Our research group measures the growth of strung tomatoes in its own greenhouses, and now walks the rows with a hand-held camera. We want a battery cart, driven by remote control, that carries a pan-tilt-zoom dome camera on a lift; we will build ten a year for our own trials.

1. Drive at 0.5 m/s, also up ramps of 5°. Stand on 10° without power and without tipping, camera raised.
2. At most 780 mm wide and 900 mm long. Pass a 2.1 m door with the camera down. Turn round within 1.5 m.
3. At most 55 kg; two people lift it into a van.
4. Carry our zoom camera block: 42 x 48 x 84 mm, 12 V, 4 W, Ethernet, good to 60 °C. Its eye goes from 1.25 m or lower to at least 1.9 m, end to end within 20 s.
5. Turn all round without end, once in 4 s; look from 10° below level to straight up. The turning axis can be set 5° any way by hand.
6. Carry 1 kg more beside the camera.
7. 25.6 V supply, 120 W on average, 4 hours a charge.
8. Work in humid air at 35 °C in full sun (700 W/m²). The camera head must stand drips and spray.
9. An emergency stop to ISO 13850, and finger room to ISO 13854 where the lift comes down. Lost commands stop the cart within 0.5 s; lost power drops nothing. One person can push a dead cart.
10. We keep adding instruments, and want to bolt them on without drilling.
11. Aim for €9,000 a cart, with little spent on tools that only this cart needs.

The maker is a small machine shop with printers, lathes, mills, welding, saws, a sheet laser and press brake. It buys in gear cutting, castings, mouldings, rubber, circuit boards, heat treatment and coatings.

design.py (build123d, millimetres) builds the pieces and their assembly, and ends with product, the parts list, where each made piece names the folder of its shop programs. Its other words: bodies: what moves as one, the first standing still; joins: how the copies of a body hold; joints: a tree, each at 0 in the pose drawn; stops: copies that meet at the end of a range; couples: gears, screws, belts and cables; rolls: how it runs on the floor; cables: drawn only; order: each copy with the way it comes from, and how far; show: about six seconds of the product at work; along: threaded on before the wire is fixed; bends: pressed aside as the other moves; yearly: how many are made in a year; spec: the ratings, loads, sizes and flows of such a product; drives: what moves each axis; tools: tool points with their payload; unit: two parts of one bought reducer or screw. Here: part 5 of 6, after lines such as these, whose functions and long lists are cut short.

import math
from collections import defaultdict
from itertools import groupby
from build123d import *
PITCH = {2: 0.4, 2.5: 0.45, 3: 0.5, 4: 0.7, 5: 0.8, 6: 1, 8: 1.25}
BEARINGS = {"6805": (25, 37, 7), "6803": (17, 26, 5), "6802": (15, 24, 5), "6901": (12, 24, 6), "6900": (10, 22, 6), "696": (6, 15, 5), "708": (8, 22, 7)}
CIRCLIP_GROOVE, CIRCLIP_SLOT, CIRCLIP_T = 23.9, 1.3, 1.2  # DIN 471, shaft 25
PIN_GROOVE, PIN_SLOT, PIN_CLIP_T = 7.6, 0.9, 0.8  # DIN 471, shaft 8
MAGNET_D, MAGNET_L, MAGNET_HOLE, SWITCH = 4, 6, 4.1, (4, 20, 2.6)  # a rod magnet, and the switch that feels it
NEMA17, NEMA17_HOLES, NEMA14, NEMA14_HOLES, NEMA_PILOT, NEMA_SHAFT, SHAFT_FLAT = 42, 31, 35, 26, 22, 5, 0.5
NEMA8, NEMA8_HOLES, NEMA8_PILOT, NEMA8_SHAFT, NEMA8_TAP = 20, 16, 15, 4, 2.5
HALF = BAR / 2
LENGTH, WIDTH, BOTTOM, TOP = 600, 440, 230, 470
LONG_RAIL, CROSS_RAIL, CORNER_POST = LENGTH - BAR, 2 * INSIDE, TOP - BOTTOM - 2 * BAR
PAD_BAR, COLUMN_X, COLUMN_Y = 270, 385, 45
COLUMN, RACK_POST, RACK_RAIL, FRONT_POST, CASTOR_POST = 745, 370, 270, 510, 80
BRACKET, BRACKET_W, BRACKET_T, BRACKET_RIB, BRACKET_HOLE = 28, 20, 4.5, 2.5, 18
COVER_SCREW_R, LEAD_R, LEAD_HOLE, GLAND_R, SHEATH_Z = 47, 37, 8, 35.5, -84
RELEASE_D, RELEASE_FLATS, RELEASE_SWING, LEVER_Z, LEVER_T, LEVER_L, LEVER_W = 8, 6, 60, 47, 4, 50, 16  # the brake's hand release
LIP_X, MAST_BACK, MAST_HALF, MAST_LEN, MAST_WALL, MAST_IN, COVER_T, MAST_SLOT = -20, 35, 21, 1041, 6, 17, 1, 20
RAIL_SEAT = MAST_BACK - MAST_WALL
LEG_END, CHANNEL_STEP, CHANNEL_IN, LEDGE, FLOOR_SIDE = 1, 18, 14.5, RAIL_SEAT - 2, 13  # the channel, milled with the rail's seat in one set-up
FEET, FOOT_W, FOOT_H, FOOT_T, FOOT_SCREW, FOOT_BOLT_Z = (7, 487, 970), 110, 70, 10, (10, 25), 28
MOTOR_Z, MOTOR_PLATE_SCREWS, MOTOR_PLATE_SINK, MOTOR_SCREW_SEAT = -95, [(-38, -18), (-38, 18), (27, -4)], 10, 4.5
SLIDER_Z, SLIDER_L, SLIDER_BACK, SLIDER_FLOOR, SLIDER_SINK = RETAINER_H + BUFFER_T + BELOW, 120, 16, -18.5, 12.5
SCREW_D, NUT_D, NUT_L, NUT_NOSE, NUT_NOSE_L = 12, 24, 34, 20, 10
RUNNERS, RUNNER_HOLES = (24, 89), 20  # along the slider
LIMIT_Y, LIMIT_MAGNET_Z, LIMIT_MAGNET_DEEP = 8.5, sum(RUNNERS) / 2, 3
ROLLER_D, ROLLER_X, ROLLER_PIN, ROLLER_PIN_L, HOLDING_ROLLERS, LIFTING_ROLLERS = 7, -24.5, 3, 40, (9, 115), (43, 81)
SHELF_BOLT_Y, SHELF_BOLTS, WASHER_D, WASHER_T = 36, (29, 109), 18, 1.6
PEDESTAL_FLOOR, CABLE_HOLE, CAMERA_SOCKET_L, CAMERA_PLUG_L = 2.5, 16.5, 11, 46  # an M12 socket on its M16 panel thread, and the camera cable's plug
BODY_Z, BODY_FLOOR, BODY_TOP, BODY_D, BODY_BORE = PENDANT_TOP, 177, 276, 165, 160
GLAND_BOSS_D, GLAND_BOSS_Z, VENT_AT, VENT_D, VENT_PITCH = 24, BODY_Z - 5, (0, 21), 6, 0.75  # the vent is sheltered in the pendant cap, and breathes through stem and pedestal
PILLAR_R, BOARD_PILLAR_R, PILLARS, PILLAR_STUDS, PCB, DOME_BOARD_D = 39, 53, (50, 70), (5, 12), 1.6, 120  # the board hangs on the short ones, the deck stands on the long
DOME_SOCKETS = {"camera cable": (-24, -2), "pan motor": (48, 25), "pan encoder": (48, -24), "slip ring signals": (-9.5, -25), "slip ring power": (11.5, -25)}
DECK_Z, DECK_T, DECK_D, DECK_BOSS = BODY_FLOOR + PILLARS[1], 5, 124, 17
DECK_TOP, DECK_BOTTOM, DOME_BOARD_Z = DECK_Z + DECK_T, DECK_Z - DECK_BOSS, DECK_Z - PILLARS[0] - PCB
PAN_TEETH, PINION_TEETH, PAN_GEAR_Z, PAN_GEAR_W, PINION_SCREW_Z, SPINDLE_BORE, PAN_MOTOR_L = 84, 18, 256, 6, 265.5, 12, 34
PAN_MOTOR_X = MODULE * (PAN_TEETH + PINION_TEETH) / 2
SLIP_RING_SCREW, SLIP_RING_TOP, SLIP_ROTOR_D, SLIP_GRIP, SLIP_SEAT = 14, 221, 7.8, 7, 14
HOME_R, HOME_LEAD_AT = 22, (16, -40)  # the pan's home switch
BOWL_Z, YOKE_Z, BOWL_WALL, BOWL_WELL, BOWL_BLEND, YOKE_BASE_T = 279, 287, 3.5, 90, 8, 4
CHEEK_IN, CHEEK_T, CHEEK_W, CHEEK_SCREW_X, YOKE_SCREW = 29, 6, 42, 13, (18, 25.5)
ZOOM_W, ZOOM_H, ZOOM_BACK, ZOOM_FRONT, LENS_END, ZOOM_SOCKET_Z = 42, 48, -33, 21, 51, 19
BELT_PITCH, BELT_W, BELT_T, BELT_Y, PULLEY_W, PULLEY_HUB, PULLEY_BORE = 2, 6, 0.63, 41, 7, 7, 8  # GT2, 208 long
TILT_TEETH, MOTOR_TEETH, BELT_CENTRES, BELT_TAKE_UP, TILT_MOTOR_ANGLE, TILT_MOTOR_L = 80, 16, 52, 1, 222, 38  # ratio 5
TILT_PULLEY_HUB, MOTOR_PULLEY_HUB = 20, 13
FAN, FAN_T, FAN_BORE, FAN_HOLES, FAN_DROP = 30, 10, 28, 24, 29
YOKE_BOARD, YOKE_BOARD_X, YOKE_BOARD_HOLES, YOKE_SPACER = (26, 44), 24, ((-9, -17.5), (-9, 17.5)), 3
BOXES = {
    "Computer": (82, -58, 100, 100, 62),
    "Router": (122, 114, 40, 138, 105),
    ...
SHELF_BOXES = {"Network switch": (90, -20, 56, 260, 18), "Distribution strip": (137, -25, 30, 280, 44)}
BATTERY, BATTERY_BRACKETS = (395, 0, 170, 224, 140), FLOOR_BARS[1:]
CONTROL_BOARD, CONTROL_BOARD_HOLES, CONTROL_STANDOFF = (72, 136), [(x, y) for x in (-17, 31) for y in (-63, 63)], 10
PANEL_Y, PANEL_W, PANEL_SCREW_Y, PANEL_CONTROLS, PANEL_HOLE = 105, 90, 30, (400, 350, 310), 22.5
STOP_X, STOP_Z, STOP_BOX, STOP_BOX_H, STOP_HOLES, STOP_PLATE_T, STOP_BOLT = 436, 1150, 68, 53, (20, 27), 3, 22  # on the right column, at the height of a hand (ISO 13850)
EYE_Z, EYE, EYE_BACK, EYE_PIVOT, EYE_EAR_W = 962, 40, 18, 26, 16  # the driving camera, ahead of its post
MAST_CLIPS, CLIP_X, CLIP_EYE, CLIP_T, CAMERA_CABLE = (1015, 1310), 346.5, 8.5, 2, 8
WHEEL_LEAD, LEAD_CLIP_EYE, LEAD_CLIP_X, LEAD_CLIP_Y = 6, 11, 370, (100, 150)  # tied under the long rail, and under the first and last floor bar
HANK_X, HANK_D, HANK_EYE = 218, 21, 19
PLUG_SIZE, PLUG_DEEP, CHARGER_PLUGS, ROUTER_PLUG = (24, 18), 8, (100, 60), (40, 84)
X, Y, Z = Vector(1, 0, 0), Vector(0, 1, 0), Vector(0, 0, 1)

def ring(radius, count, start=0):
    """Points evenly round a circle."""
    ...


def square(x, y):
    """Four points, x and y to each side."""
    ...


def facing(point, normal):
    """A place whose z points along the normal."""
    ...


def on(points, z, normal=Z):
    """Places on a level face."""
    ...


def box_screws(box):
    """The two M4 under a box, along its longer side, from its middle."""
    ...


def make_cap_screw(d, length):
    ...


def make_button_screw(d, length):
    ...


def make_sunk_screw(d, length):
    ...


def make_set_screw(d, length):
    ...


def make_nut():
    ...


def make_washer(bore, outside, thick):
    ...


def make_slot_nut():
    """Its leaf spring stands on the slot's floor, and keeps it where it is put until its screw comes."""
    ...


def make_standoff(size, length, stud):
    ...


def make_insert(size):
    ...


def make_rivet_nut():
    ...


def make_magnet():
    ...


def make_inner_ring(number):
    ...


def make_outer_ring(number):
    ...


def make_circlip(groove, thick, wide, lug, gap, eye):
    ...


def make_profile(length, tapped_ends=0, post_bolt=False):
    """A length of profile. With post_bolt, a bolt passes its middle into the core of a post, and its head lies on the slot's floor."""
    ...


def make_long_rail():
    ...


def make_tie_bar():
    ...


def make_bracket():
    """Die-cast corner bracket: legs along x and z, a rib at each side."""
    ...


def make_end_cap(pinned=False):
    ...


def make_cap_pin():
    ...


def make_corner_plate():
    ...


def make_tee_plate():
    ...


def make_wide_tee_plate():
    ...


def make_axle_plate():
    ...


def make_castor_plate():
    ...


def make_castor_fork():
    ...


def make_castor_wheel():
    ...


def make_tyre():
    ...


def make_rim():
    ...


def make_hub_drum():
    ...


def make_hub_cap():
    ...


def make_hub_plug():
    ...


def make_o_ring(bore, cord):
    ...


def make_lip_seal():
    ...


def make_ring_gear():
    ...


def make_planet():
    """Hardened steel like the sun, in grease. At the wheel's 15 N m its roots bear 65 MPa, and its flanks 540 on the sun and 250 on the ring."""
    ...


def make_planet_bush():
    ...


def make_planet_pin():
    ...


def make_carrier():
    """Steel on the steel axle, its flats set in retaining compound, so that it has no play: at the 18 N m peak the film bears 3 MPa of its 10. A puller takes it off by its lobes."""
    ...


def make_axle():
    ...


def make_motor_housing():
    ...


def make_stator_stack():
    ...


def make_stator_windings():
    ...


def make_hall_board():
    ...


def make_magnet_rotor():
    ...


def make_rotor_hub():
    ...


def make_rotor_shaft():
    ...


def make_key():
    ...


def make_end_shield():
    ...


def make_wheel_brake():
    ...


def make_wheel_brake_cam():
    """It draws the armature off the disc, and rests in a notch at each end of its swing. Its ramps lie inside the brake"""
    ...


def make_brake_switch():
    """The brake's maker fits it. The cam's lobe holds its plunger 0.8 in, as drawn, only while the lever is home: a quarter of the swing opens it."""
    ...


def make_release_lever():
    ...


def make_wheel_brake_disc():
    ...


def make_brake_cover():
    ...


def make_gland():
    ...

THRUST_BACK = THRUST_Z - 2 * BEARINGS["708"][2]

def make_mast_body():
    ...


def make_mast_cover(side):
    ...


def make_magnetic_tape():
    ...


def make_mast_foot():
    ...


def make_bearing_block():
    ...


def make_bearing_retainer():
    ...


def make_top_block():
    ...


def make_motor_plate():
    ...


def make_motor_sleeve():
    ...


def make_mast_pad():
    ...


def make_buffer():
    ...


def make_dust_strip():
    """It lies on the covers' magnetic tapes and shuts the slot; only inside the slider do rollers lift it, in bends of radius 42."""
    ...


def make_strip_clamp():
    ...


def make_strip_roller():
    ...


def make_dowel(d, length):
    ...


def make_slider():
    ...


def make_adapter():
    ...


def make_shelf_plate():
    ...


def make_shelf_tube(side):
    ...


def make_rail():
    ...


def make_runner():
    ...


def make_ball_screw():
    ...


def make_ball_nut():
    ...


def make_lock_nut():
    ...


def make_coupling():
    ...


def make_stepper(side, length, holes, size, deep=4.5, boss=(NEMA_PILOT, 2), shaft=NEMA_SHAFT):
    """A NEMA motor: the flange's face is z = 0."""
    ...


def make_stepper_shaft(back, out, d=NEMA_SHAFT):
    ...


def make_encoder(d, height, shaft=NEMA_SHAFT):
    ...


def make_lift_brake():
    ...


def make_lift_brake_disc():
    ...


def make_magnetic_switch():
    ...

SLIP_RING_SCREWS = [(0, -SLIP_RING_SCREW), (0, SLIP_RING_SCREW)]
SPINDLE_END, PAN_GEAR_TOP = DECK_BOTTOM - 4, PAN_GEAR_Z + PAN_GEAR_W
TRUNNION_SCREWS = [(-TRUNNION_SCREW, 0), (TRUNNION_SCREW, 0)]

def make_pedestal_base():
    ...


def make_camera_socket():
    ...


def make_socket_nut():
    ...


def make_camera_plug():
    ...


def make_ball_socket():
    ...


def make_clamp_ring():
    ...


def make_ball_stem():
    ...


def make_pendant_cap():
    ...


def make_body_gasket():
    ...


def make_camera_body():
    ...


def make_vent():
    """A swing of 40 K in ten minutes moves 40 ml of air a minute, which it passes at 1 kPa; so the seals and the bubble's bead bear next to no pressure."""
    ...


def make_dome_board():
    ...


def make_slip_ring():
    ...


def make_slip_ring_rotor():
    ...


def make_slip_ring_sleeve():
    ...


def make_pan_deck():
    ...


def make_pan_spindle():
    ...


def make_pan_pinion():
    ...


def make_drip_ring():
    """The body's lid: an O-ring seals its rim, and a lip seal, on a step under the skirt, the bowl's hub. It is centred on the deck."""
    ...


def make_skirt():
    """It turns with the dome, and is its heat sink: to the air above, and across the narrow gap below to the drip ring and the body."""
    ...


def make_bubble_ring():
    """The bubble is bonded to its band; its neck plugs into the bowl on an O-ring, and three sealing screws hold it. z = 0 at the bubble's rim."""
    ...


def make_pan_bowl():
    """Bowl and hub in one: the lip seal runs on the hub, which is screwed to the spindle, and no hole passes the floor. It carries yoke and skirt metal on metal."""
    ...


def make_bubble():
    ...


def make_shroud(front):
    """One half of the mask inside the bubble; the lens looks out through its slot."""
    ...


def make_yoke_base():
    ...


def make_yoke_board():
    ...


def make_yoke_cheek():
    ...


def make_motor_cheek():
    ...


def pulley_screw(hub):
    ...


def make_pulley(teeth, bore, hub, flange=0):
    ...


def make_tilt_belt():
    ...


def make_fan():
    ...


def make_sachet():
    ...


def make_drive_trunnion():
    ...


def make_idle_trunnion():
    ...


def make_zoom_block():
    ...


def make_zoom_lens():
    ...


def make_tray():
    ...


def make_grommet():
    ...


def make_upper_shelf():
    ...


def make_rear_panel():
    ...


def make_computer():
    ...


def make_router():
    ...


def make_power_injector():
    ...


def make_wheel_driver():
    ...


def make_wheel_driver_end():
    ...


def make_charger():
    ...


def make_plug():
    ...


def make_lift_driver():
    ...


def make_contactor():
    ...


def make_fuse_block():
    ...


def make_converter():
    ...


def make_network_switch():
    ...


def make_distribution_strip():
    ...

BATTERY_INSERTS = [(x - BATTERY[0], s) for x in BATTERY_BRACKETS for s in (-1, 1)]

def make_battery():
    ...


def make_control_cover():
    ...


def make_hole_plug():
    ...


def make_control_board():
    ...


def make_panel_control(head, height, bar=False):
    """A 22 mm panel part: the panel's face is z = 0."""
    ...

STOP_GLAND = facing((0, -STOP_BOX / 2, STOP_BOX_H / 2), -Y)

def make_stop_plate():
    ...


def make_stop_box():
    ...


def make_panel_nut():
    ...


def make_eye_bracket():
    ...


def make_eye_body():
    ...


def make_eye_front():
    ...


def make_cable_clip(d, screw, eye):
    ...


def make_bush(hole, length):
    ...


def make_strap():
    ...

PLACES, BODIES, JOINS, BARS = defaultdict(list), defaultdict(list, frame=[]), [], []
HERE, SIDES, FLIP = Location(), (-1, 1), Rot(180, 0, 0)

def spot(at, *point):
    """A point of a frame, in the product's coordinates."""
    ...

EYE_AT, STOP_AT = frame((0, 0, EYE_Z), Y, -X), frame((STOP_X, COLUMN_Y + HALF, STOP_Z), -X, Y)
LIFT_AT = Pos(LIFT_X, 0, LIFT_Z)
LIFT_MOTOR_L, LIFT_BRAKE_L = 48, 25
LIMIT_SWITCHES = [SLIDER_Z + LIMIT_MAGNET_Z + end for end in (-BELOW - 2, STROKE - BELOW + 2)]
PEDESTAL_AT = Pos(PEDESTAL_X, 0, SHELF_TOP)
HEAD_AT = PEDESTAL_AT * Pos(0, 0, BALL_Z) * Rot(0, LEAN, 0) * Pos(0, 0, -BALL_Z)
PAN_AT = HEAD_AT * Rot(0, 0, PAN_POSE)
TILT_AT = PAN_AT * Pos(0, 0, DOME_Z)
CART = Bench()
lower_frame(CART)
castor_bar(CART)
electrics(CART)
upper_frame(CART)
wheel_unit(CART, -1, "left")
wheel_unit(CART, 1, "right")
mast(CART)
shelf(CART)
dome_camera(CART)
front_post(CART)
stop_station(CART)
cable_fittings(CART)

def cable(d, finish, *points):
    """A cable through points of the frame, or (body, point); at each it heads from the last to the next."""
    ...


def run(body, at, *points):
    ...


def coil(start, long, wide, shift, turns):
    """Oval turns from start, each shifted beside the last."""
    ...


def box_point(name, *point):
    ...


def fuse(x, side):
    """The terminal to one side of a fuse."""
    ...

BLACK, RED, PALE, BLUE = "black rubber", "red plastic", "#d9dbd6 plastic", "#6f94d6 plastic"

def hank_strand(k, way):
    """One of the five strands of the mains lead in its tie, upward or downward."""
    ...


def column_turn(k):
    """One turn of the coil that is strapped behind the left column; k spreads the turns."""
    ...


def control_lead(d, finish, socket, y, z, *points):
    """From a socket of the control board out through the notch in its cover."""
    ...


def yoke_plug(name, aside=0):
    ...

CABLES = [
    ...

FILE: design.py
    cable(7, BLACK, box_point("Charger", 0, -109, CHARGER_PLUGS[1]), (505, -180, 325), (453, -222, 334), (392, -230, 316), (307, -229, 261), (267, -228, 209), (238, -230, 214), *hank_strand(0, 1),
          (246, -231, 291), (232, -232, 326), (202, -231, 328), (187, -229, 305), *hank_strand(1, -1), (202, -230, 211), (160, -235, 165), (182, -239, 135), (217, -240, 149), (205, -236, 215), *hank_strand(2, 1),
          (191, -240, 299), (206, -246, 320), (232, -247, 319), (245, -244, 295), *hank_strand(4, -1), (238, -243, 209), (266, -248, 164), (245, -250, 137), (211, -250, 148), (212, -244, 206), *hank_strand(3, 1),
          (214, -241, 275)),
    # converters, computer and distribution strip
    cable(4, RED, box_point("Fuse block", -18, 18, 8), (396, 180, 270), (345, 180, 270), (312, 162, 272), box_point("Converter 5 V", 35, 18, 12)),
    cable(4, RED, box_point("Fuse block", 25, -12, 10), (470, 152, 296), (484, 148, 285), box_point("Converter 12 V", -35, 12, 12)),
    cable(4, BLACK, box_point("Converter 5 V", -35, 0, 12), (195, 125, 290), (166, 84, 335), (152, 0, 340), (152, -45, 322), box_point("Computer", 50, 0, 50)),
    cable(4, BLACK, (144, 75, 462), (168, 90, 460), (165, 130, 456), (120, 142, 452), (95, 130, 449), (90, 110, 449)),
    cable(6, PALE, (144, -85, 462), (168, -100, 478), (201, -150, 515), (297, -170, 528), (397, -184, 492), (450, -172, 440), (490, -160, 410), (520, -110, 402), (522, 0, 402), (525, 90, 350), box_point("Converter 12 V", 0, -20, 30)),
    cable(6, PALE, (137, -165, 474), (150, -190, 478), (215, -190, 478), (397, -186, 502), (560, -186, 496), (628, -180, 490), (590, -160, 480), (545, -170, 474), (530, -176, 416), (530, -182, 330),
          (482, -184, 290), (360, -184, 320), (237, -182, 362), (182, -176, 345), box_point("Power injector", 45, 0, 60)),
    # the charger's output: its spare length is coiled on the column
    cable(6, PALE, box_point("Charger", 0, -109, CHARGER_PLUGS[0]), (512, -176, 372), (500, -160, 430), (478, -110, 484),
          *[point for k in range(3) for point in column_turn(7 * k)], (430, -10, 560), (432, 0, 500), (440, 0, 436), (462, 60, 420), (466, 126, 410), (445, 168, 350), fuse(12, 1)),
    # router, network and driving camera
    cable(4, BLACK, box_point("Router", -58, *ROUTER_PLUG), (30, 150, 348), (5, 110, 345), (0, 40, 335), (20, -40, 345), (60, -100, 372), (150, -100, 380), (168, -60, 425), (170, -48, 455), (144, -45, 462)),
    cable(5, BLUE, box_point("Router", -10, -30, 82), (70, 88, 350), (20, 104, 366), (-8, 90, 350), (-12, 29, 303), (-14, 38, 242), (-16, 66, 216), (-20, 20, 195), (-22, -26, 189), (-26, 10, 240), (-16, -40, 270),
          (-12, -85, 298), (-10, -40, 312), (-16, 5, 300), (-10, -20, 355), (0, -94, 386), (40, -150, 392), (76, -171, 382), box_point("Power injector", -16, 0, 82)),
    cable(5, BLUE, box_point("Router", -10, -10, 82), (75, 100, 360), (45, 60, 390), (42, 20, 425), (48, 10, 446), (72, 10, 449)),
    cable(5, BLUE, (72, -30, 449), (48, -32, 444), (40, -40, 410), (20, -80, 372), (28, -122, 340), (50, -124, 305), box_point("Computer", -18, -44, 30)),
    cable(4, BLACK, spot(EYE_AT, 0, -EYE / 2, EYE_BACK + 12), (-30, 14, 900), (-30, 34, 825), *coil((-30, 2, 775), (0, 70, -100), (0, 30, 22), (-3, -2, 0), 3), (-38, 60, 690), (-32, 92, 601), (-30, 55, 530), (-30, 8, 469),
          (-26, -50, 415), (-34, -20, 300), *coil((-34, 10, 232), (0, 12, -56), (0, 44, 0), (-4, -8, 2), 2), (-30, -80, 225), (-14, -112, 290), (10, -120, 312), (38, -120, 306), box_point("Computer", -36, -44, 36)),
    # the wheel driver's USB lead, and the 12 V for its logic, whose slack and plug hang under the left side
    cable(4, BLACK, box_point("Wheel driver", 34, -95, 36), (252, -136, 294), (232, -144, 291), (195, -140, 319), (150, -134, 362), (115, -130, 345), (102, -122, 310), box_point("Computer", 18, -44, 30)),
    *[cable(2, finish, box_point("Wheel driver", 38 + k, -95, 60), (268 + k, -140, 316), (263 + k, -150, 248), (263 + k, -150, 170), (251, -150 + k, 147), (231, -150 + k, 144), (206, -150 + k, 161),
            (180 + k, -154, 205), (170 + k, -162, 262), box_point("Power injector", 45, k, 24)) for k, finish in ((-1, RED), (1, BLACK))],
    cable(8, "orange plastic", (262, -150, 164), (256, -150, 152)),
    # the interlock contacts of charge socket and charger
    cable(3, BLACK, (566, PANEL_Y + 5, PANEL_CONTROLS[0] - 4), (552, 120, 385), (552, 124, 335), (566, PANEL_Y + 5, PANEL_CONTROLS[2] + 4)),
    cable(3, BLACK, (566, PANEL_Y - 5, PANEL_CONTROLS[2]), (548, 88, 312), (530, 55, 320), box_point("Charger", 10, 71, 60)),
    # lift: motor, encoder, brake, and the limit switches, whose leads are glued down beside the rail
    cable(5, BLACK, *run("frame", LIFT_AT, (-NEMA17 / 2, 0, MOTOR_Z - 30), (-36, 0, MOTOR_Z - 48), (-34, 0, -185)), (305, -10, 445), (345, -40, 420), (480, -80, 418), (545, -93, 428), box_point("Lift driver", -6, 0, 138)),
    cable(4, BLACK, spot(LIFT_AT, 0, 0, MOTOR_Z - LIFT_MOTOR_L - LIFT_BRAKE_L - 12), (327, -2, 470), (350, -20, 426), (480, -55, 420), (545, -65, 428), box_point("Lift driver", -6, 28, 138)),
    cable(3, RED, *run("frame", LIFT_AT, (-20, 11, MOTOR_Z - LIFT_MOTOR_L - 15), (-30, 13, MOTOR_Z - LIFT_MOTOR_L - 30)), (298, 10, 470), (345, -28, 424), (480, -68, 419), (545, -79, 428), box_point("Lift driver", -6, 14, 138)),
    *[cable(2, BLACK, *run("frame", LIFT_AT, (RAIL_SEAT - 1.3, LIMIT_Y, z - SWITCH[1] / 2), *[(RAIL_SEAT - 1.2, y, height) for height in (z - 25, z - 30, 37, 32)], (RAIL_SEAT - 1.5, y, 18), (RAIL_SEAT - 5, y / 2, 9), (RAIL_SEAT, side, FEET[0]),
                           (MAST_BACK + FOOT_T + 4, side, FEET[0]))) for z, y, side in zip(LIMIT_SWITCHES, (LIMIT_Y, FLOOR_SIDE - 1.2), (1, -1))],
    # control board
    control_lead(4, BLACK, "wheel driver", 10, 270, (165, 10, 274), box_point("Wheel driver", -44, 35, 16)),
    control_lead(4, BLACK, "contactor", 17, 270, (160, 40, 272), (170, 90, 272), (210, 92, 272), (290, 92, 280), (305, 128, 310), (330, 160, 305), box_point("Contactor", -25, 12, 30)),
    control_lead(4, RED, "supply", 24, 270, (155, 50, 279), (166, 110, 280), (190, 172, 285), (330, 180, 285), (400, 178, 284), box_point("Fuse block", -10, 18, 20)),
    control_lead(4, BLACK, "rear panel", 31, 270, (150, 52, 287), (160, 120, 295), (200, 176, 310), (420, 176, 335), (520, 140, 392), (566, PANEL_Y, PANEL_CONTROLS[0])),
    control_lead(5, BLACK, "stop button", 17, 280, (156, 30, 302), (168, 44, 366), (222, 58, 405), (240, 60, 445), (262, 60, 510), (286, 58, 575), (330, 46, 604), (365, 29, 618), (381, 24, 640), (COLUMN_X, 34, 675),
                 *[(COLUMN_X, COLUMN_Y - HALF + 5, z) for z in (700, 720, 880, 900)], (COLUMN_X, 33, 920), (389, 24, 950), (406, 24, 985), (422, 55, 1020), (435, 86, 1060),
                 *run("frame", STOP_AT * Pos(0, 0, STOP_PLATE_T) * STOP_GLAND, (0, 0, 30), (0, 0, -10))),
    control_lead(4, BLACK, "lift driver", 10, 280, (160, 10, 300), (172, 5, 360), (280, -20, 412), (480, -30, 416), (545, -40, 426), box_point("Lift driver", -6, 55, 138)),
    control_lead(4, BLACK, "limit sensors", 24, 280, (152, 24, 304), (164, 26, 372), (300, 26, 420), (410, 8, 424), (462, -28, 440), (476, -42, 485), (475, -42, 535), (461, -36, 593), (436, -18, 645), (404, -3, 680),
                 spot(LIFT_AT, MAST_BACK + FOOT_T + 4, 0, FEET[0])),
    *[control_lead(3, BLACK, "brake releases", 36, z, (152, y, z + 14), (166, (y + s * 50) / 2, 302), (176, s * 50, 310)) for s, y, z in ((-1, 16, 280), (1, 37, 270))],
    control_lead(4, BLACK, "computer", 31, 280, (146, 20, 300), (144, -20, 305), box_point("Computer", 50, 20, 40)),
    # dome: the socket's lead up the stem to the gland, and its bare cores in a loop to the board
    cable(6, BLACK, ("lift", spot(PEDESTAL_AT, 0, 0, 10)), ("lift", spot(PEDESTAL_AT, 0, 0, 40)), *run("lift", HEAD_AT, (0, 0, 110), (0, 0, GLAND_BOSS_Z - 24), (0, 0, BODY_FLOOR))),
    cable(3, BLUE, *run("lift", HEAD_AT, (0, 0, BODY_FLOOR), (2, -2, BODY_FLOOR + 7), (12, -11, BODY_FLOOR + 12), *[(x, y, BODY_FLOOR + 10 - k) for k, (x, y) in enumerate(ring(28, 8, -10)[:5])],
                        (-22, -20, BODY_FLOOR + 4), (-2, -26, BODY_FLOOR + 3), (10, -10, BODY_FLOOR + 3), (-4, 8, BODY_FLOOR + 3), (-18, 5, BODY_FLOOR + 5), (*DOME_SOCKETS["camera cable"], DOME_BOARD_Z - 7))),
    # dome: below and above the slip ring
    *[cable(3, BLACK, *run("lift", HEAD_AT, (2 * s, -11, SLIP_RING_TOP - 5), (6 * s, -21, SLIP_RING_TOP - 7), (*DOME_SOCKETS[name], DOME_BOARD_Z + PCB + 6)))
      for s, name in zip(SIDES, ("slip ring signals", "slip ring power"))],
    cable(3, BLACK, *run("lift", HEAD_AT, (PAN_MOTOR_X, NEMA14 / 2, DECK_Z - 24), (PAN_MOTOR_X + 5, 26, DECK_Z - 31), (*DOME_SOCKETS["pan motor"], DOME_BOARD_Z + PCB + 6))),
    cable(3, BLACK, *run("lift", HEAD_AT, (PAN_MOTOR_X, -11, DECK_Z - PAN_MOTOR_L - 4), (PAN_MOTOR_X + 4, -19, DECK_Z - PAN_MOTOR_L - 3), (*DOME_SOCKETS["pan encoder"], DOME_BOARD_Z + PCB + 6))),
    cable(2, BLUE, *run("lift", HEAD_AT, (SWITCH[1] / 2, -HOME_R, DECK_TOP + 1.3), (18, -27, DECK_TOP + 1.5), (17, -34, DECK_TOP + 5), (*HOME_LEAD_AT, DECK_TOP), (*HOME_LEAD_AT, DECK_Z - 8), (26, -37, DECK_Z - 22),
                        (40, -28, DECK_Z - 32), (*DOME_SOCKETS["pan encoder"], DOME_BOARD_Z + PCB + 6))),
    *[cable(2, BLACK, *run("pan", PAN_AT, (0, y, SPINDLE_END + SLIP_GRIP), (0, y, YOKE_Z + 2), (4, y, 297), (13, y, 300), (23, y, 305), (29, 3.4 * y, 305), yoke_plug(name)))
      for y, name in ((-2.2, "video"), (0, "supply"), (2.2, "motor"))],
    # dome: the tilt unit's own leads, which lie under the swing of the zoom block
    cable(3, BLACK, *run("pan", PAN_AT, (-31.5, -4, 302.5), (-22, 2, 298), (-8, 12, 297), (8, 14, 301), (18, 15.5, 303), yoke_plug("tilt motor"))),
    cable(2, BLUE, *run("pan", PAN_AT, (-31.5, -13, 302.5), (-22, -6, 296), (-10, 6, 293.5), (6, 9, 298), (18, 8, 302), yoke_plug("tilt encoder"))),
    cable(3, BLACK, *run("pan", PAN_AT, yoke_plug("zoom block"), (25, -13, 307), (29, -24, 311), (28, -38, 322), (17, -52, 337), (4, -50, 342), (0, -41, 342)),
          *run("tilt", TILT_AT, (0, -CHEEK_IN - 3, -3), (0, -25.5, -0.5), (0, -22.8, 6), (0, -22.8, 12), (0, -22.8, ZOOM_SOCKET_Z))),
    *[cable(0.8, finish, *run("pan", PAN_AT, (FAN / 2, -40, 312 + k), (22, -39, 311 + k), (25, -31, 309 + k), (24, -21.5 + k, 306.5 + k), yoke_plug("fan", k))) for k, finish in ((-1, RED), (1, BLACK))],
]


def copies(name, piece):
    return [place * piece for place in PLACES[name]]

if __name__ == "__main__":
    assembly = Compound(children=[
        *copies("Front rail", make_profile(CROSS_RAIL, tapped_ends=2, post_bolt=True)),  # Front rail
        *copies("Long rail", make_long_rail()),  # Long rail
        *copies("End cap", make_end_cap()),  # End cap
        *copies("Pinned end cap", make_end_cap(pinned=True)),  # Pinned end cap
        *copies("Cap pin", make_cap_pin()),  # Cap pin
        *copies("Corner bracket", make_bracket()),  # Corner bracket
        *copies("Slot nut", make_slot_nut()),  # Slot nut
        *copies("Cross rail", make_profile(CROSS_RAIL)),  # Cross rail
        *copies("Axle rail", make_profile(WIDTH, tapped_ends=2)),  # Axle rail
        *copies("Tie bar", make_tie_bar()),  # Tie bar
        *copies("Axle plate", make_axle_plate()),  # Axle plate
        *copies("Castor bar", make_profile(WIDTH, post_bolt=True)),  # Castor bar
        *copies("Castor wheel", make_castor_wheel()),  # Castor wheel
        *copies("Castor plate", make_castor_plate()),  # Castor plate
        *copies("Castor fork", make_castor_fork()),  # Castor fork
        *copies("Nut M6", make_nut()),  # Nut M6
        *copies("Castor post", make_profile(CASTOR_POST, tapped_ends=2)),  # Castor post
        *copies("Wide tee plate", make_wide_tee_plate()),  # Wide tee plate
        *copies("Tray", make_tray()),  # Tray
        *copies("Grommet", make_grommet()),  # Grommet
        *copies("Board spacer", make_standoff(3, CONTROL_STANDOFF, 0)),  # Board spacer
        *copies("Control board", make_control_board()),  # Control board
        *copies("Control cover", make_control_cover()),  # Control cover
        *copies("Insert M4", make_insert(4)),  # Insert M4
        *copies("Hole plug", make_hole_plug()),  # Hole plug
        *copies("Computer", make_computer()),  # Computer
        *copies("Router", make_router()),  # Router
        *copies("Power injector", make_power_injector()),  # Power injector
        *copies("Wheel driver", make_wheel_driver()),  # Wheel driver
        *copies("Wheel driver end", make_wheel_driver_end()),  # Wheel driver end
        *copies("Charger", make_charger()),  # Charger
        *copies("Lift driver", make_lift_driver()),  # Lift driver
        *copies("Contactor", make_contactor()),  # Contactor
        *copies("Fuse block", make_fuse_block()),  # Fuse block
        *copies("Converter 5 V", make_converter()),  # Converter 5 V
        *copies("Converter 12 V", make_converter()),  # Converter 12 V
        *copies("White plug", make_plug()),  # White plug
        *copies("Black plug", make_plug()),  # Black plug
        *copies("Battery", make_battery()),  # Battery
        *copies("Corner post", make_profile(CORNER_POST)),  # Corner post
        *copies("Rear rail", make_profile(WIDTH)),  # Rear rail
        *copies("Corner plate", make_corner_plate()),  # Corner plate
        *copies("Column", make_profile(COLUMN)),  # Column
        *copies("Rack post", make_profile(RACK_POST)),  # Rack post
        *copies("Rack rail", make_profile(RACK_RAIL)),  # Rack rail
        *copies("Tee plate", make_tee_plate()),  # Tee plate
        *copies("Upper shelf", make_upper_shelf()),  # Upper shelf
        *copies("Network switch", make_network_switch()),  # Network switch
        *copies("Distribution strip", make_distribution_strip()),  # Distribution strip
        *copies("Rear panel", make_rear_panel()),  # Rear panel
        *copies("Stop button", make_panel_control(40, 36)),  # Stop button
        *copies("Stop box", make_stop_box()),  # Stop box
        *copies("Stop plate", make_stop_plate()),  # Stop plate
        *copies("Reset button", make_panel_control(28, 12)),  # Reset button
        *copies("Panel nut", make_panel_nut()),  # Panel nut
        *copies("Main switch", make_panel_control(29, 10, bar=True)),  # Main switch
        *copies("Charge socket", make_panel_control(28, 6)),  # Charge socket
        *copies("Motor housing", make_motor_housing()),  # Motor housing
        *copies("Axle", make_axle()),  # Axle
        *copies("Stator", make_stator_stack()),  # Stator
        *copies("Windings", make_stator_windings()),  # Windings
        *copies("Hall board", make_hall_board()),  # Hall board
        *copies("Inner ring 6803", make_inner_ring("6803")),  # Inner ring 6803
        *copies("Outer ring 6803", make_outer_ring("6803")),  # Outer ring 6803
        *copies("Rotor shaft", make_rotor_shaft()),  # Rotor shaft
        *copies("Rotor hub", make_rotor_hub()),  # Rotor hub
        *copies("Magnet rotor", make_magnet_rotor()),  # Magnet rotor
        *copies("End shield", make_end_shield()),  # End shield
        *copies("Motor lead bush", make_bush(LEAD_HOLE, 6)),  # Motor lead bush
        *copies("Inner ring 6901", make_inner_ring("6901")),  # Inner ring 6901
        *copies("Outer ring 6901", make_outer_ring("6901")),  # Outer ring 6901
        *copies("Brake key", make_key()),  # Brake key
        *copies("Wheel brake", make_wheel_brake()),  # Wheel brake
        *copies("Wheel brake disc", make_wheel_brake_disc()),  # Wheel brake disc
        *copies("Wheel brake cam", make_wheel_brake_cam()),  # Wheel brake cam
        *copies("Brake switch", make_brake_switch()),  # Brake switch
        *copies("Release O-ring", make_o_ring(5.5, 1.5)),  # Release O-ring
        *copies("Release lever", make_release_lever()),  # Release lever
        *copies("Brake cover", make_brake_cover()),  # Brake cover
        *copies("Cable gland", make_gland()),  # Cable gland
        *copies("Rim", make_rim()),  # Rim
        *copies("Tyre", make_tyre()),  # Tyre
        *copies("Hub drum", make_hub_drum()),  # Hub drum
        *copies("Inner ring 6805", make_inner_ring("6805")),  # Inner ring 6805
        *copies("Outer ring 6805", make_outer_ring("6805")),  # Outer ring 6805
        *copies("Lip seal", make_lip_seal()),  # Lip seal
        *copies("Ring gear", make_ring_gear()),  # Ring gear
        *copies("Planet carrier", make_carrier()),  # Planet carrier
        *copies("Circlip 25", make_circlip(CIRCLIP_GROOVE, CIRCLIP_T, 3, 4.4, 4.2, 2)),  # Circlip 25
        *copies("Circlip 8", make_circlip(PIN_GROOVE, PIN_CLIP_T, 1.5, 3.2, 1.8, 1.2)),  # Circlip 8
        *copies("Planet", make_planet()),  # Planet
        *copies("Planet bush", make_planet_bush()),  # Planet bush
        *copies("Planet pin", make_planet_pin()),  # Planet pin
        *copies("Hub cap", make_hub_cap()),  # Hub cap
        *copies("Cap O-ring", make_o_ring(79, 1.5)),  # Cap O-ring
        *copies("Hub plug", make_hub_plug()),  # Hub plug
        *copies("Mast body", make_mast_body()),  # Mast body
        *copies("Lead bush", make_bush(6, MAST_WALL)),  # Lead bush
        *copies("Bearing block", make_bearing_block()),  # Bearing block
        *copies("Inner ring 708", make_inner_ring("708")),  # Inner ring 708
        *copies("Outer ring 708", make_outer_ring("708")),  # Outer ring 708
        *copies("Bearing retainer", make_bearing_retainer()),  # Bearing retainer
        *copies("Buffer", make_buffer()),  # Buffer
        *copies("Mast foot", make_mast_foot()),  # Mast foot
        *copies("Magnetic switch", make_magnetic_switch()),  # Magnetic switch
        *copies("Rail", make_rail()),  # Rail
        *copies("Carriage", make_runner()),  # Carriage
        *copies("Slider", make_slider()),  # Slider
        *copies("Magnet", make_magnet()),  # Magnet
        *copies("Ball screw", make_ball_screw()),  # Ball screw
        *copies("Ball nut", make_ball_nut()),  # Ball nut
        *copies("Lock nut", make_lock_nut()),  # Lock nut
        *copies("Motor plate", make_motor_plate()),  # Motor plate
        *copies("Lift motor shaft", make_stepper_shaft(LIFT_MOTOR_L + LIFT_BRAKE_L + 7, 24)),  # Lift motor shaft
        *copies("Lift brake disc", make_lift_brake_disc()),  # Lift brake disc
        *copies("Lift motor", make_stepper(NEMA17, LIFT_MOTOR_L, NEMA17_HOLES, 3)),  # Lift motor
        *copies("Lift brake", make_lift_brake()),  # Lift brake
        *copies("Lift encoder", make_encoder(36, 12)),  # Lift encoder
        *copies("Coupling", make_coupling()),  # Coupling
        *copies("Motor sleeve", make_motor_sleeve()),  # Motor sleeve
        *copies("Top block", make_top_block()),  # Top block
        *copies("Inner ring 696", make_inner_ring("696")),  # Inner ring 696
        *copies("Outer ring 696", make_outer_ring("696")),  # Outer ring 696
        *copies("Dust strip", make_dust_strip()),  # Dust strip
        *copies("Strip clamp", make_strip_clamp()),  # Strip clamp
        *copies("Strip roller", make_strip_roller()),  # Strip roller
        *copies("Roller pin", make_dowel(ROLLER_PIN, ROLLER_PIN_L)),  # Roller pin
        *copies("Magnetic tape", make_magnetic_tape()),  # Magnetic tape
        *copies("Left mast cover", make_mast_cover(-1)),  # Left mast cover
        *copies("Right mast cover", make_mast_cover(1)),  # Right mast cover
        *copies("Mast pad", make_mast_pad()),  # Mast pad
        *copies("Adapter", make_adapter()),  # Adapter
        *copies("Shelf plate", make_shelf_plate()),  # Shelf plate
        *copies("Large washer", make_washer(6.4, WASHER_D, WASHER_T)),  # Large washer
        *copies("Left shelf tube", make_shelf_tube(-1)),  # Left shelf tube
        *copies("Right shelf tube", make_shelf_tube(1)),  # Right shelf tube
        *copies("Rivet nut", make_rivet_nut()),  # Rivet nut
        *copies("Pedestal base", make_pedestal_base()),  # Pedestal base
        *copies("Camera socket", make_camera_socket()),  # Camera socket
        *copies("Socket nut", make_socket_nut()),  # Socket nut
        *copies("Camera plug", make_camera_plug()),  # Camera plug
        *copies("Ball socket", make_ball_socket()),  # Ball socket
        *copies("Ball stem", make_ball_stem()),  # Ball stem
        *copies("Clamp ring", make_clamp_ring()),  # Clamp ring
        *copies("Pendant cap", make_pendant_cap()),  # Pendant cap
        *copies("Body gasket", make_body_gasket()),  # Body gasket
        *copies("Camera body", make_camera_body()),  # Camera body
        *copies("Vent", make_vent()),  # Vent
        *copies("Short pillar", make_standoff(4, PILLARS[0], PILLAR_STUDS[0])),  # Short pillar
        *copies("Dome board", make_dome_board()),  # Dome board
        *copies("Slip ring rotor", make_slip_ring_rotor()),  # Slip ring rotor
        *copies("Slip ring", make_slip_ring()),  # Slip ring
        *copies("Long pillar", make_standoff(4, PILLARS[1], PILLAR_STUDS[1])),  # Long pillar
        *copies("Pan deck", make_pan_deck()),  # Pan deck
        *copies("Pan motor shaft", make_stepper_shaft(PAN_MOTOR_L + 4, 22)),  # Pan motor shaft
        *copies("Pan motor", make_stepper(NEMA14, PAN_MOTOR_L, NEMA14_HOLES, 3)),  # Pan motor
        *copies("Pan encoder", make_encoder(22, 8)),  # Pan encoder
        *copies("Pan pinion", make_pan_pinion()),  # Pan pinion
        *copies("Pan spindle", make_pan_spindle()),  # Pan spindle
        *copies("Spindle bush", make_bush(SPINDLE_BORE, 6)),  # Spindle bush
        *copies("Yoke bush", make_bush(SPINDLE_BORE, YOKE_BASE_T)),  # Yoke bush
        *copies("Slip ring sleeve", make_slip_ring_sleeve()),  # Slip ring sleeve
        *copies("Drip ring", make_drip_ring()),  # Drip ring
        *copies("Body O-ring", make_o_ring(155, 2.5)),  # Body O-ring
        *copies("Sealing screw M3x6", make_cap_screw(3, 6)),  # Sealing screw M3x6
        *copies("Sealing screw M3x25", make_cap_screw(3, 25)),  # Sealing screw M3x25
        *copies("Desiccant", make_sachet()),  # Desiccant
        *copies("Yoke cheek", make_yoke_cheek()),  # Yoke cheek
        *copies("Motor cheek", make_motor_cheek()),  # Motor cheek
        *copies("Dome fan", make_fan()),  # Dome fan
        *copies("Tilt motor shaft", make_stepper_shaft(TILT_MOTOR_L + 4, 15, NEMA8_SHAFT)),  # Tilt motor shaft
        *copies("Tilt motor", make_stepper(NEMA8, TILT_MOTOR_L, NEMA8_HOLES, 2, NEMA8_TAP, (NEMA8_PILOT, 1.4), NEMA8_SHAFT)),  # Tilt motor
        *copies("Tilt encoder", make_encoder(NEMA8, 8, NEMA8_SHAFT)),  # Tilt encoder
        *copies("Motor pulley", make_pulley(MOTOR_TEETH, NEMA8_SHAFT, MOTOR_PULLEY_HUB, flange=MOTOR_PULLEY_HUB)),  # Motor pulley
        *copies("Tilt pulley", make_pulley(TILT_TEETH, PULLEY_BORE, TILT_PULLEY_HUB)),  # Tilt pulley
        *copies("Tilt belt", make_tilt_belt()),  # Tilt belt
        *copies("Zoom block", make_zoom_block()),  # Zoom block
        *copies("Zoom lens", make_zoom_lens()),  # Zoom lens
        *copies("Idle trunnion", make_idle_trunnion()),  # Idle trunnion
        *copies("Drive trunnion", make_drive_trunnion()),  # Drive trunnion
        *copies("Inner ring 6802", make_inner_ring("6802")),  # Inner ring 6802
        *copies("Outer ring 6802", make_outer_ring("6802")),  # Outer ring 6802
        *copies("Inner ring 6900", make_inner_ring("6900")),  # Inner ring 6900
        *copies("Outer ring 6900", make_outer_ring("6900")),  # Outer ring 6900
        *copies("Yoke base", make_yoke_base()),  # Yoke base
        *copies("Yoke spacer", make_washer(3.2, 6, YOKE_SPACER)),  # Yoke spacer
        *copies("Yoke board", make_yoke_board()),  # Yoke board
        *copies("Pan bowl", make_pan_bowl()),  # Pan bowl
        *copies("Skirt", make_skirt()),  # Skirt
        *copies("Rear shroud", make_shroud(front=False)),  # Rear shroud
        *copies("Front shroud", make_shroud(front=True)),  # Front shroud
        *copies("Bubble", make_bubble()),  # Bubble
        *copies("Bubble ring", make_bubble_ring()),  # Bubble ring
        *copies("Bubble O-ring", make_o_ring(119, 2.5)),  # Bubble O-ring
        *copies("Front post", make_profile(FRONT_POST, tapped_ends=1)),  # Front post
        *copies("Camera bracket", make_eye_bracket()),  # Camera bracket
        *copies("Driving camera", make_eye_body()),  # Driving camera
        *copies("Driving camera front", make_eye_front()),  # Driving camera front
        *copies("Cable clip", make_cable_clip(CAMERA_CABLE, 3, CLIP_EYE)),  # Cable clip
        *copies("Lead clip", make_cable_clip(WHEEL_LEAD, 6, LEAD_CLIP_EYE)),  # Lead clip
        *copies("Hank tie", make_cable_clip(HANK_D, 6, HANK_EYE)),  # Hank tie
        *copies("Strap", make_strap()),  # Strap
        *copies("Button screw M3x4", make_button_screw(3, 4)),  # Button screw M3x4
        *copies("Button screw M3x6", make_button_screw(3, 6)),  # Button screw M3x6
        *copies("Button screw M6x10", make_button_screw(6, 10)),  # Button screw M6x10
        *copies("Button screw M8x20", make_button_screw(8, 20)),  # Button screw M8x20
        *copies("Screw M2x8", make_cap_screw(2, 8)),  # Screw M2x8
        *copies("Screw M2.5x8", make_cap_screw(2.5, 8)),  # Screw M2.5x8
        *copies("Screw M3x6", make_cap_screw(3, 6)),  # Screw M3x6
        *copies("Screw M3x8", make_cap_screw(3, 8)),  # Screw M3x8
        *copies("Screw M3x16", make_cap_screw(3, 16)),  # Screw M3x16
        *copies("Screw M3x25", make_cap_screw(3, 25)),  # Screw M3x25
        *copies("Screw M3x40", make_cap_screw(3, 40)),  # Screw M3x40
        *copies("Screw M4x8", make_cap_screw(4, 8)),  # Screw M4x8
        *copies("Screw M4x12", make_cap_screw(4, 12)),  # Screw M4x12
        *copies("Screw M4x16", make_cap_screw(4, 16)),  # Screw M4x16
        *copies("Screw M4x30", make_cap_screw(4, 30)),  # Screw M4x30
        *copies("Screw M4x40", make_cap_screw(4, 40)),  # Screw M4x40
        *copies("Screw M4x55", make_cap_screw(4, 55)),  # Screw M4x55
        *copies("Screw M5x14", make_cap_screw(5, 14)),  # Screw M5x14
        *copies("Screw M5x16", make_cap_screw(5, 16)),  # Screw M5x16
        *copies("Screw M6x10", make_cap_screw(6, 10)),  # Screw M6x10
        *copies("Screw M6x12", make_cap_screw(6, 12)),  # Screw M6x12
        *copies("Screw M6x14", make_cap_screw(6, 14)),  # Screw M6x14
        *copies("Screw M6x16", make_cap_screw(6, 16)),  # Screw M6x16
        *copies("Screw M6x70", make_cap_screw(6, 70)),  # Screw M6x70
        *copies("Screw M8x20", make_cap_screw(8, 20)),  # Screw M8x20
        *copies("Screw M8x40", make_cap_screw(8, 40)),  # Screw M8x40
        *copies("Set screw M3x4", make_set_screw(3, 4)),  # Set screw M3x4
        *copies("Sunk screw M3x6", make_sunk_screw(3, 6)),  # Sunk screw M3x6
        *copies("Sunk screw M3x8", make_sunk_screw(3, 8)),  # Sunk screw M3x8
        *copies("Sunk screw M3x10", make_sunk_screw(3, 10)),  # Sunk screw M3x10
    ])


# ================================================================ the product

PROFILE, ALU, SHEET_ALU, STEEL, MILD, INOX = "aluminium 6063-T6", "aluminium 6061-T6", "aluminium 5052-H32", "steel C45", "mild steel S235", "stainless steel 304"
MADE = [  # material, finish, pieces
    (PROFILE, "aluminium", ["Long rail", "Cross rail", "Front rail", "Rear rail", "Castor bar", "Axle rail", "Tie bar", "Corner post", "Castor post", "Front post", "Column", "Rack post", "Rack rail",
                            "Mast body", "Motor sleeve"]),
    (INOX, "stainless steel", ["Corner plate", "Tee plate", "Wide tee plate", "Strip clamp"]),
    (SHEET_ALU, "aluminium", ["Tray", "Upper shelf", "Rear panel", "Stop plate", "Left mast cover", "Right mast cover"]),
    (SHEET_ALU, "black paint", ["Camera bracket"]),
    (MILD, "zinc steel", ["Shelf plate", "Left shelf tube", "Right shelf tube"]),
    (STEEL, "steel", ["Axle", "Rotor shaft", "Ring gear", "Planet", "Planet pin", "Planet carrier", "End shield"]),
    (ALU, "aluminium", ["Release lever"]),
    (ALU, "aluminium", ["Axle plate", "Rim", "Hub plug", "Rotor hub", "Mast foot", "Bearing block", "Bearing retainer", "Top block", "Motor plate", "Slider", "Adapter",
                        "Clamp ring", "Pan deck", "Pan spindle", "Yoke base", "Yoke cheek", "Motor cheek", "Drive trunnion", "Idle trunnion"]),
    (ALU, "black paint", ["Hub drum", "Hub cap", "Motor housing", "Brake cover"]),
    (ALU, "white paint", ["Pedestal base", "Ball socket", "Ball stem", "Pendant cap", "Camera body"]),
    ("brass C360", "brass", ["Pan pinion"]),
    ("acetal (POM)", "white plastic", ["Strip roller"]),
    (ALU, "black anodised", ["Drip ring", "Skirt", "Pan bowl", "Bubble ring"]),
    ("rubber", "black rubber", ["Buffer"]),
    ("foam", "black rubber", ["Body gasket"]),
    ("cork", "cork", ["Mast pad"]),
    ("ASA", "black plastic", ["Front shroud", "Rear shroud"]),
    ("ASA", "light grey plastic", ["Control cover"]),
    ("FR4", "green", ["Control board", "Dome board", "Yoke board"]),
]
SCREW_STANDARDS = {"Screw": "ISO4762", "Button screw": "ISO7380", "Sunk screw": "ISO10642", "Set screw": "ISO4026"}


def threads(places, d, deep, pitch=None, male=False):
    return [{"male": male, "d": d, "pitch": pitch or PITCH[d], "from": spot(at, 0, 0, 0), "to": spot(at, 0, 0, -deep)} for at in places]


def bought(name, material, finish, grams, *tapped_or_threaded, **more):
    listed = [thread for each in tapped_or_threaded for thread in each]
    return {"bought": name, "material": material, "finish": finish, "grams": grams, **({"threads": listed} if listed else {}), **more}


def boxed(piece, name, material, finish, grams):
    return {piece: bought(name, material, finish, grams, threads(on(box_screws({**BOXES, **SHELF_BOXES}[piece]), 0, -Z), 4, 8))}


def stepper(axis, name, grams, shaft_grams, holes, size, deep=4.5):
    return {f"{axis} motor": bought(name, "steel and copper", "black paint", grams, threads(on(square(holes / 2, holes / 2), 0), size, deep)),
            f"{axis} motor shaft": bought(name, "steel", "steel", shaft_grams), f"{axis} encoder": bought(name, "PA6", "black plastic", 10)}


def pillar(length, stud, metal, grams):
    return bought(f"male-female hexagon standoff M4 x {length} + {stud}, 7 across flats, {metal}", metal, metal, grams,
                  threads([HERE], 4, stud, male=True), threads([Pos(0, 0, length)], 4, 8))


def panel_part(name, finish, grams):
    return bought(name, "PA6", finish, grams, threads([HERE], 22, 14, 1.5, male=True))


CASTOR, HUB_MOTOR = "swivel castor, top plate 60 x 76, 100 x 32 grey rubber, 60 kg", "brushless hub motor stator and rotor set 85 x 13, bore 51, 24 V, 1.4 N m, Hall sensors"
WHEEL_BRAKE, GUIDE = "spring-applied holding brake 2 N m, 24 V 10 W, bore 10, 65 x 34, with detented hand release and its monitoring microswitch", "profile rail with two carriages, miniature 12, long, 990 long, 3.72 kN"
BALL_SCREW, SLIP_RING = "ball screw and nut 12 x 10, thread 1000 long, nose M20 x 1, 3.9 kN", "capsule slip ring 22 mm, 18 ways, 2 A, Ethernet, with keyed plugs on both leads"
LIFT_MOTOR = "NEMA stepper motor 17, 42 x 48, D shaft 5, 0.55 N m, 2 A, with 24 V spring brake 0.5 N m and encoder"
WHEEL_DRIVER, ZOOM, EYE_CAMERA = "dual brushless motor driver 24 V, 2 x 15 A, with enable input, fault output, and Hall counts by USB", "network zoom camera block 23 x, 1080p, 12 V 4 W, -10 to 60 C", "USB camera 1080p, 5 V 1 W, in a sealed case"
STOP = "emergency stop button in its box 68 x 68, 40 mm mushroom, 2 NC, 24 V 3 A, IP66"
BOUGHT = {
    "Corner bracket": bought("corner bracket 28 x 28 x 20 for profile 30, slot 8", "aluminium A380", "aluminium", 12),
    "End cap": bought("end cap for profile 30 x 30", "PA6", "black plastic", 3),
    "Pinned end cap": bought("end cap for profile 30 x 30, with drive pin", "PA6", "black plastic", 2.8),
    "Cap pin": bought("end cap for profile 30 x 30, with drive pin", "PA6", "light grey plastic", 0.5),
    "Slot nut": bought("hammer nut with leaf spring for profile 30, slot 8, M6, steel", "steel", "zinc steel", 3.3, threads([Pos(0, 0, 1.6)], 6, 5.8)),
    "Nut M6": {"bought": "ISO4032 M6", "finish": "zinc steel"},
    "Insert M4": {"bought": "INSERT M4x6"},
    "Large washer": bought("large washer ISO7093 M6, 18 x 1.6", "steel", "zinc steel", 2.8),
    "Rivet nut": bought("blind rivet nut M6, flat head 13 x 1.5, for a hole of 9, steel", "steel", "zinc steel", 4.6, threads([Pos(0, 0, 1.5)], 6, 13.5)),
    "Magnet": {"bought": "MAGNET 4x6"},
    "Cable gland": {"bought": "GLAND M12", "finish": "black plastic"},
    "Cap O-ring": {"bought": "ORING 79x1.5"},
    "Body O-ring": {"bought": "ORING 155x2.5"},
    "Castor plate": bought(CASTOR, "steel", "zinc steel", 130),
    "Castor fork": bought(CASTOR, "PA6", "#70747c plastic", 120),
    "Castor wheel": bought(CASTOR, "rubber on PP", "#565a62 plastic", 170),
    "Tyre": bought("puncture-proof tyre 12 1/2 x 2 1/4, bead 203, 70 kg", "rubber", "black rubber", 850),
    "Stator": bought(HUB_MOTOR, "laminated silicon steel", "steel", 164),
    "Windings": bought(HUB_MOTOR, "copper, potted", "copper", 168),
    "Hall board": bought(HUB_MOTOR, "glass-epoxy board", "green", 3.5),
    "Magnet rotor": bought(HUB_MOTOR, "steel ring with neodymium magnets", "nickel", 120),
    "Wheel brake": bought(WHEEL_BRAKE, MILD, "zinc steel", 400),
    "Wheel brake disc": bought(WHEEL_BRAKE, "friction lining on a steel hub", "dark grey paint", 40),
    "Wheel brake cam": bought(WHEEL_BRAKE, INOX, "stainless steel", 40, threads([Pos(0, 0, LEVER_Z + LEVER_T + 7)], 6, 7.5, male=True)),
    "Brake switch": bought(WHEEL_BRAKE, "PBT", "black plastic", 1),
    "Release O-ring": {"bought": "ORING 5.5x1.5"},
    "Brake key": bought("parallel key DIN6885 A 3 x 3 x 10, steel C45", STEEL, "steel", 0.66),
    "Lip seal": bought("rotary shaft seal 28 x 40 x 7, type A, nbr", "rubber NBR", "black rubber", 9.9),
    "Circlip 25": bought("shaft circlip DIN 471 25 x 1.2, groove 23.9 x 1.3", "spring steel", "blackened steel", 1.8, flexible=True),
    "Circlip 8": bought("shaft circlip DIN 471 8 x 0.8, groove 7.6 x 0.9", "spring steel", "blackened steel", 0.2, flexible=True),
    "Planet bush": bought("sintered bronze bush 8 x 12 x 10", "sintered bronze SINT-A50, oil-soaked", "bronze", 4.15),
    "Rail": bought(GUIDE, "hardened steel", "steel", 643),
    "Carriage": bought(GUIDE, "hardened steel", "steel", 54, threads([facing((SLIDER_BACK, y, z), -X) for y, z in square(RUNNER_HOLES / 2, RUNNER_HOLES / 2)], 3, 3.5)),
    "Ball screw": bought(BALL_SCREW, "hardened steel", "steel", 790, threads([Pos(0, 0, THRUST_BACK)], 8, 12, 1, male=True)),
    "Ball nut": bought(BALL_SCREW, "hardened steel", "steel", 95, threads([HERE], NUT_NOSE, NUT_NOSE_L, 1, male=True)),
    "Lock nut": {"bought": "ISO10511 M8x1"},
    "Roller pin": {"bought": f"ISO2338 {ROLLER_PIN}x{ROLLER_PIN_L}"},
    "Dust strip": bought("sealing band for linear slides 26 x 0.15, magnetic stainless spring strip, cut and punched", "stainless spring steel 301", "chrome", 32, flexible=True),
    "Magnetic tape": bought("self-adhesive magnetic tape 3 x 0.8", "ferrite in rubber", "black rubber", 9.2, flexible=True),
    "Coupling": bought("clamp beam coupling 16 x 24, bores 5 and 6, 1.2 N m", "aluminium 7075-T6", "aluminium", 11),
    **{f"{ring_name} ring 708": bought("angular contact ball bearing 708, 8 x 22 x 7", "bearing steel 100Cr6", "steel", grams) for ring_name, grams in (("Inner", 3), ("Outer", 9))},
    **{f"{ring_name} ring {number}": {"bought": f"BEARING {number}"} for ring_name in ("Inner", "Outer") for number in BEARINGS if number != "708"},
    **stepper("Lift", LIFT_MOTOR, 355, 16, NEMA17_HOLES, 3),
    "Lift brake": bought(LIFT_MOTOR, MILD, "zinc steel", 177),
    "Lift brake disc": bought(LIFT_MOTOR, "friction lining on a steel hub", "dark grey paint", 13),
    "Magnetic switch": bought("solid-state magnetic switch 4 x 2.6 x 20, 5 to 24 V, PNP, NC", "PBT", "black plastic", 2),
    **stepper("Pan", "NEMA stepper motor 14, 35 x 34, D shaft 5, 0.18 N m, 0.8 A, with encoder", 161, 9, NEMA14_HOLES, 3),
    **stepper("Tilt", "NEMA stepper motor 8, 20 x 38, D shaft 4, 0.03 N m, 0.6 A, with multiturn absolute encoder", 75, 5.5, NEMA8_HOLES, 2, NEMA8_TAP),
    "Motor pulley": bought("GT2 timing pulley, 16 teeth, bore 4, for a belt 6 wide", "aluminium", "aluminium", 3.6, threads([pulley_screw(MOTOR_PULLEY_HUB)], 3, (MOTOR_PULLEY_HUB - NEMA8_SHAFT) / 2)),
    "Tilt pulley": bought("GT2 timing pulley, 80 teeth, bore 8, for a belt 6 wide", "aluminium", "aluminium", 41, threads([pulley_screw(TILT_PULLEY_HUB)], 3, (TILT_PULLEY_HUB - PULLEY_BORE) / 2)),
    "Tilt belt": bought("closed GT2 timing belt 208 x 6", "rubber with glass cords", "black rubber", 1.6, flexible=True),
    "Dome fan": bought("fan 30 x 30 x 10, 12 V 0.6 W", "PBT", "black plastic", 8),
    "Desiccant": bought("self-adhesive molecular sieve sachet 10 g", "molecular sieve in paper", "white plastic", 10),
    "Vent": bought("screw-in membrane vent M6 x 0.75 with O-ring, IP67, 300 ml a minute at 7 kPa", "PA6", "black plastic", 0.6, threads([HERE], VENT_D, 4, VENT_PITCH, male=True)),
    "Yoke spacer": bought("self-retaining nylon spacer 3.2 x 6 x 3", "PA6", "white plastic", 0.07),
    **{f"Sealing screw M3x{long}": bought(f"self-sealing cap screw M3 x {long} with an O-ring under its head, A2", INOX, "stainless steel", grams, threads([HERE], 3, long, male=True))
       for long, grams in ((6, 0.8), (25, 1.7))},
    "Bubble O-ring": {"bought": "ORING 119x2.5"},
    "Camera socket": bought("M12 panel socket, 8 poles, 2 A, IP67, panel thread M16 x 1.5, with lead", "brass", "nickel", 20,
                            threads([Pos(0, 0, 10)], 16, 10, 1.5, male=True), threads(on([(0, 0)], -CAMERA_SOCKET_L, -Z), 12, CAMERA_SOCKET_L - 3, 1)),
    "Socket nut": bought("panel nut M16 x 1.5", "brass", "nickel", 2.8, threads([Pos(0, 0, 3)], 16, 3, 1.5)),
    "Camera plug": bought("M12 screw-lock plug, 8 poles, 2 A, IP67, for a cable of 6 to 8", "PA6 and brass", "black plastic", 23, threads([Pos(0, 0, 7)], 12, 7, 1, male=True)),
    "Short pillar": pillar(PILLARS[0], PILLAR_STUDS[0], "aluminium", 5.6),
    "Long pillar": pillar(PILLARS[1], PILLAR_STUDS[1], "aluminium", 8.1),
    "Board spacer": bought("hexagon standoff M3 x 10, tapped through, brass", "brass", "nickel", 1.6, threads([Pos(0, 0, CONTROL_STANDOFF)], 3, CONTROL_STANDOFF)),
    "Slip ring": bought(SLIP_RING, "PC", "black plastic", 18, threads(on(SLIP_RING_SCREWS, DOME_BOARD_Z + PCB, -Z), 3, 5)),
    "Slip ring rotor": bought(SLIP_RING, "PC", "black plastic", 6),
    "Slip ring sleeve": bought("silicone rubber bush 7.5 x 14.3 x 7", "silicone rubber", "white rubber", 0.9),
    "Zoom block": bought(ZOOM, "PC and glass", "black plastic", 165, threads([facing((x, s * ZOOM_W / 2, 0), s * Y) for x, _ in TRUNNION_SCREWS for s in SIDES], 2.5, 4)),
    "Zoom lens": bought(ZOOM, "glass", "#1a2233 glass", 5),
    "Bubble": bought("smoked polycarbonate camera dome 158 x 2", "PC", "#30333b clear", 127),
    "Driving camera": bought(EYE_CAMERA, "aluminium", "aluminium", 70, threads([facing((s * EYE / 2, 0, EYE_PIVOT), s * X) for s in SIDES], 3, 5)),
    "Driving camera front": bought(EYE_CAMERA, "PC and glass", "black plastic", 20),
    "Battery": bought("LiFePO4 battery 25.6 V 24 Ah, 50 A, with protection board and thermistor", "ABS", "#8d968e paint", 6000,
                      threads([facing((x, s * BATTERY[3] / 2, BRACKET_HOLE), s * Y) for x, s in BATTERY_INSERTS], 6, 10)),
    **boxed("Computer", "fanless computer 5 V 15 W", "aluminium", "grey paint", 480),
    **boxed("Router", "mobile and wireless router 12 V 6 W", "ABS", "#c9d0dc plastic", 250),
    **boxed("Power injector", "passive PoE injector 12 V in, 24 V 30 W out", "ABS", "black plastic", 160),
    **boxed("Wheel driver", WHEEL_DRIVER, "aluminium", "#6f9bd0 paint", 600),
    "Wheel driver end": bought(WHEEL_DRIVER, "aluminium", "aluminium", 35),
    **boxed("Charger", "sealed double-insulated LiFePO4 charger 29.2 V 5 A, with interlock contact", "aluminium", "black paint", 650),
    **boxed("Lift driver", "closed-loop stepper driver 24 V 3 A, with brake output", "aluminium", "dark grey paint", 380),
    **boxed("Contactor", "DC contactor 50 A, coil 24 V 3 W", "PA6", "black plastic", 150),
    **boxed("Fuse block", "mini blade fuse block with minus bar, fuses 30 A, 10 A, 2 x 5 A and 2 x 3 A", "PA6", "black plastic", 60),
    **boxed("Converter 12 V", "DC converter 24 V to 12 V 6 A", "aluminium", "aluminium", 150),
    **boxed("Converter 5 V", "DC converter 24 V to 5 V 5 A", "aluminium", "aluminium", 130),
    **boxed("Network switch", "network switch, 6 ports, 12 V 3 W", "steel", "black paint", 280),
    **boxed("Distribution strip", "DC distribution strip 12 V 10 A, 6 outlets", "ABS", "white plastic", 240),
    "White plug": bought("moulded lead plug", "PVC", "white plastic", 15),
    "Black plug": bought("moulded lead plug", "PVC", "black plastic", 15),
    "Hole plug": bought("hole plug 18", "PA6", "black plastic", 2),
    "Stop button": bought(STOP, "PA6", "red plastic", 56),
    "Stop box": bought(STOP, "PC", "yellow plastic", 83, threads(on(square(*STOP_HOLES), 0, -Z), 4, 8), threads([STOP_GLAND], 12, 12, 1.5)),
    "Reset button": panel_part("push button for a 22 mm hole, 1 NO, 24 V 3 A", "blue plastic", 25),
    "Main switch": panel_part("rotary battery switch 22 mm, 48 V 50 A", "black plastic", 50),
    "Charge socket": panel_part("charging socket 22 mm, 2 poles, 10 A, with interlock contact and cap", "black plastic", 25),
    "Panel nut": bought("panel nut M22 x 1.5", "PA6", "grey plastic", 3, threads([Pos(0, 0, 5)], 22, 5, 1.5)),
    "Motor lead bush": bought("nylon cable bush for an 8 mm hole", "PA6", "white plastic", 0.2),
    "Lead bush": bought("nylon cable bush for a 6 mm hole", "PA6", "white plastic", 0.1),
    "Spindle bush": bought("nylon cable bush for a 12 mm hole", "PA6", "white plastic", 0.25),
    "Yoke bush": bought("short nylon cable bush for a 12 mm hole", "PA6", "white plastic", 0.15),
    "Cable clip": bought("cable tie 4.8, screw eye M3, nylon, 220 N", "PA6", "black plastic", 1),
    "Lead clip": bought("cable tie 4.8, screw eye M6, nylon, 220 N", "PA6", "black plastic", 1),
    "Hank tie": bought("releasable cable tie 4.8, screw eye M6, nylon, 220 N", "PA6", "white plastic", 1.5),
    "Grommet": bought("rubber grommet for a hole of 16 in sheet 2, bore 12", "rubber EPDM", "black rubber", 1.3),
    "Strap": bought("hook and loop strap 24 x 200", "fabric", "black fabric", 5, flexible=True),
}
PIECES = {name: {"folder": name.lower().replace(" ", "_"), "material": material, "finish": finish} for material, finish, names in MADE for name in names} | BOUGHT

PIECES |= {name: {"bought": f"{SCREW_STANDARDS[kind]} {size}", "finish": "zinc steel"} for name in PLACES for kind, _, size in [name.rpartition(" ")] if kind in SCREW_STANDARDS}


def hinge(name, on_body, at, axis, **more):
    return {"name": name, "type": "hinge", "on": on_body, "moves": name, "at": spot(at, 0, 0, 0), "axis": list(axis), **more}


JOINTS, STOPS, COUPLES, DRIVES = [], [], [], []
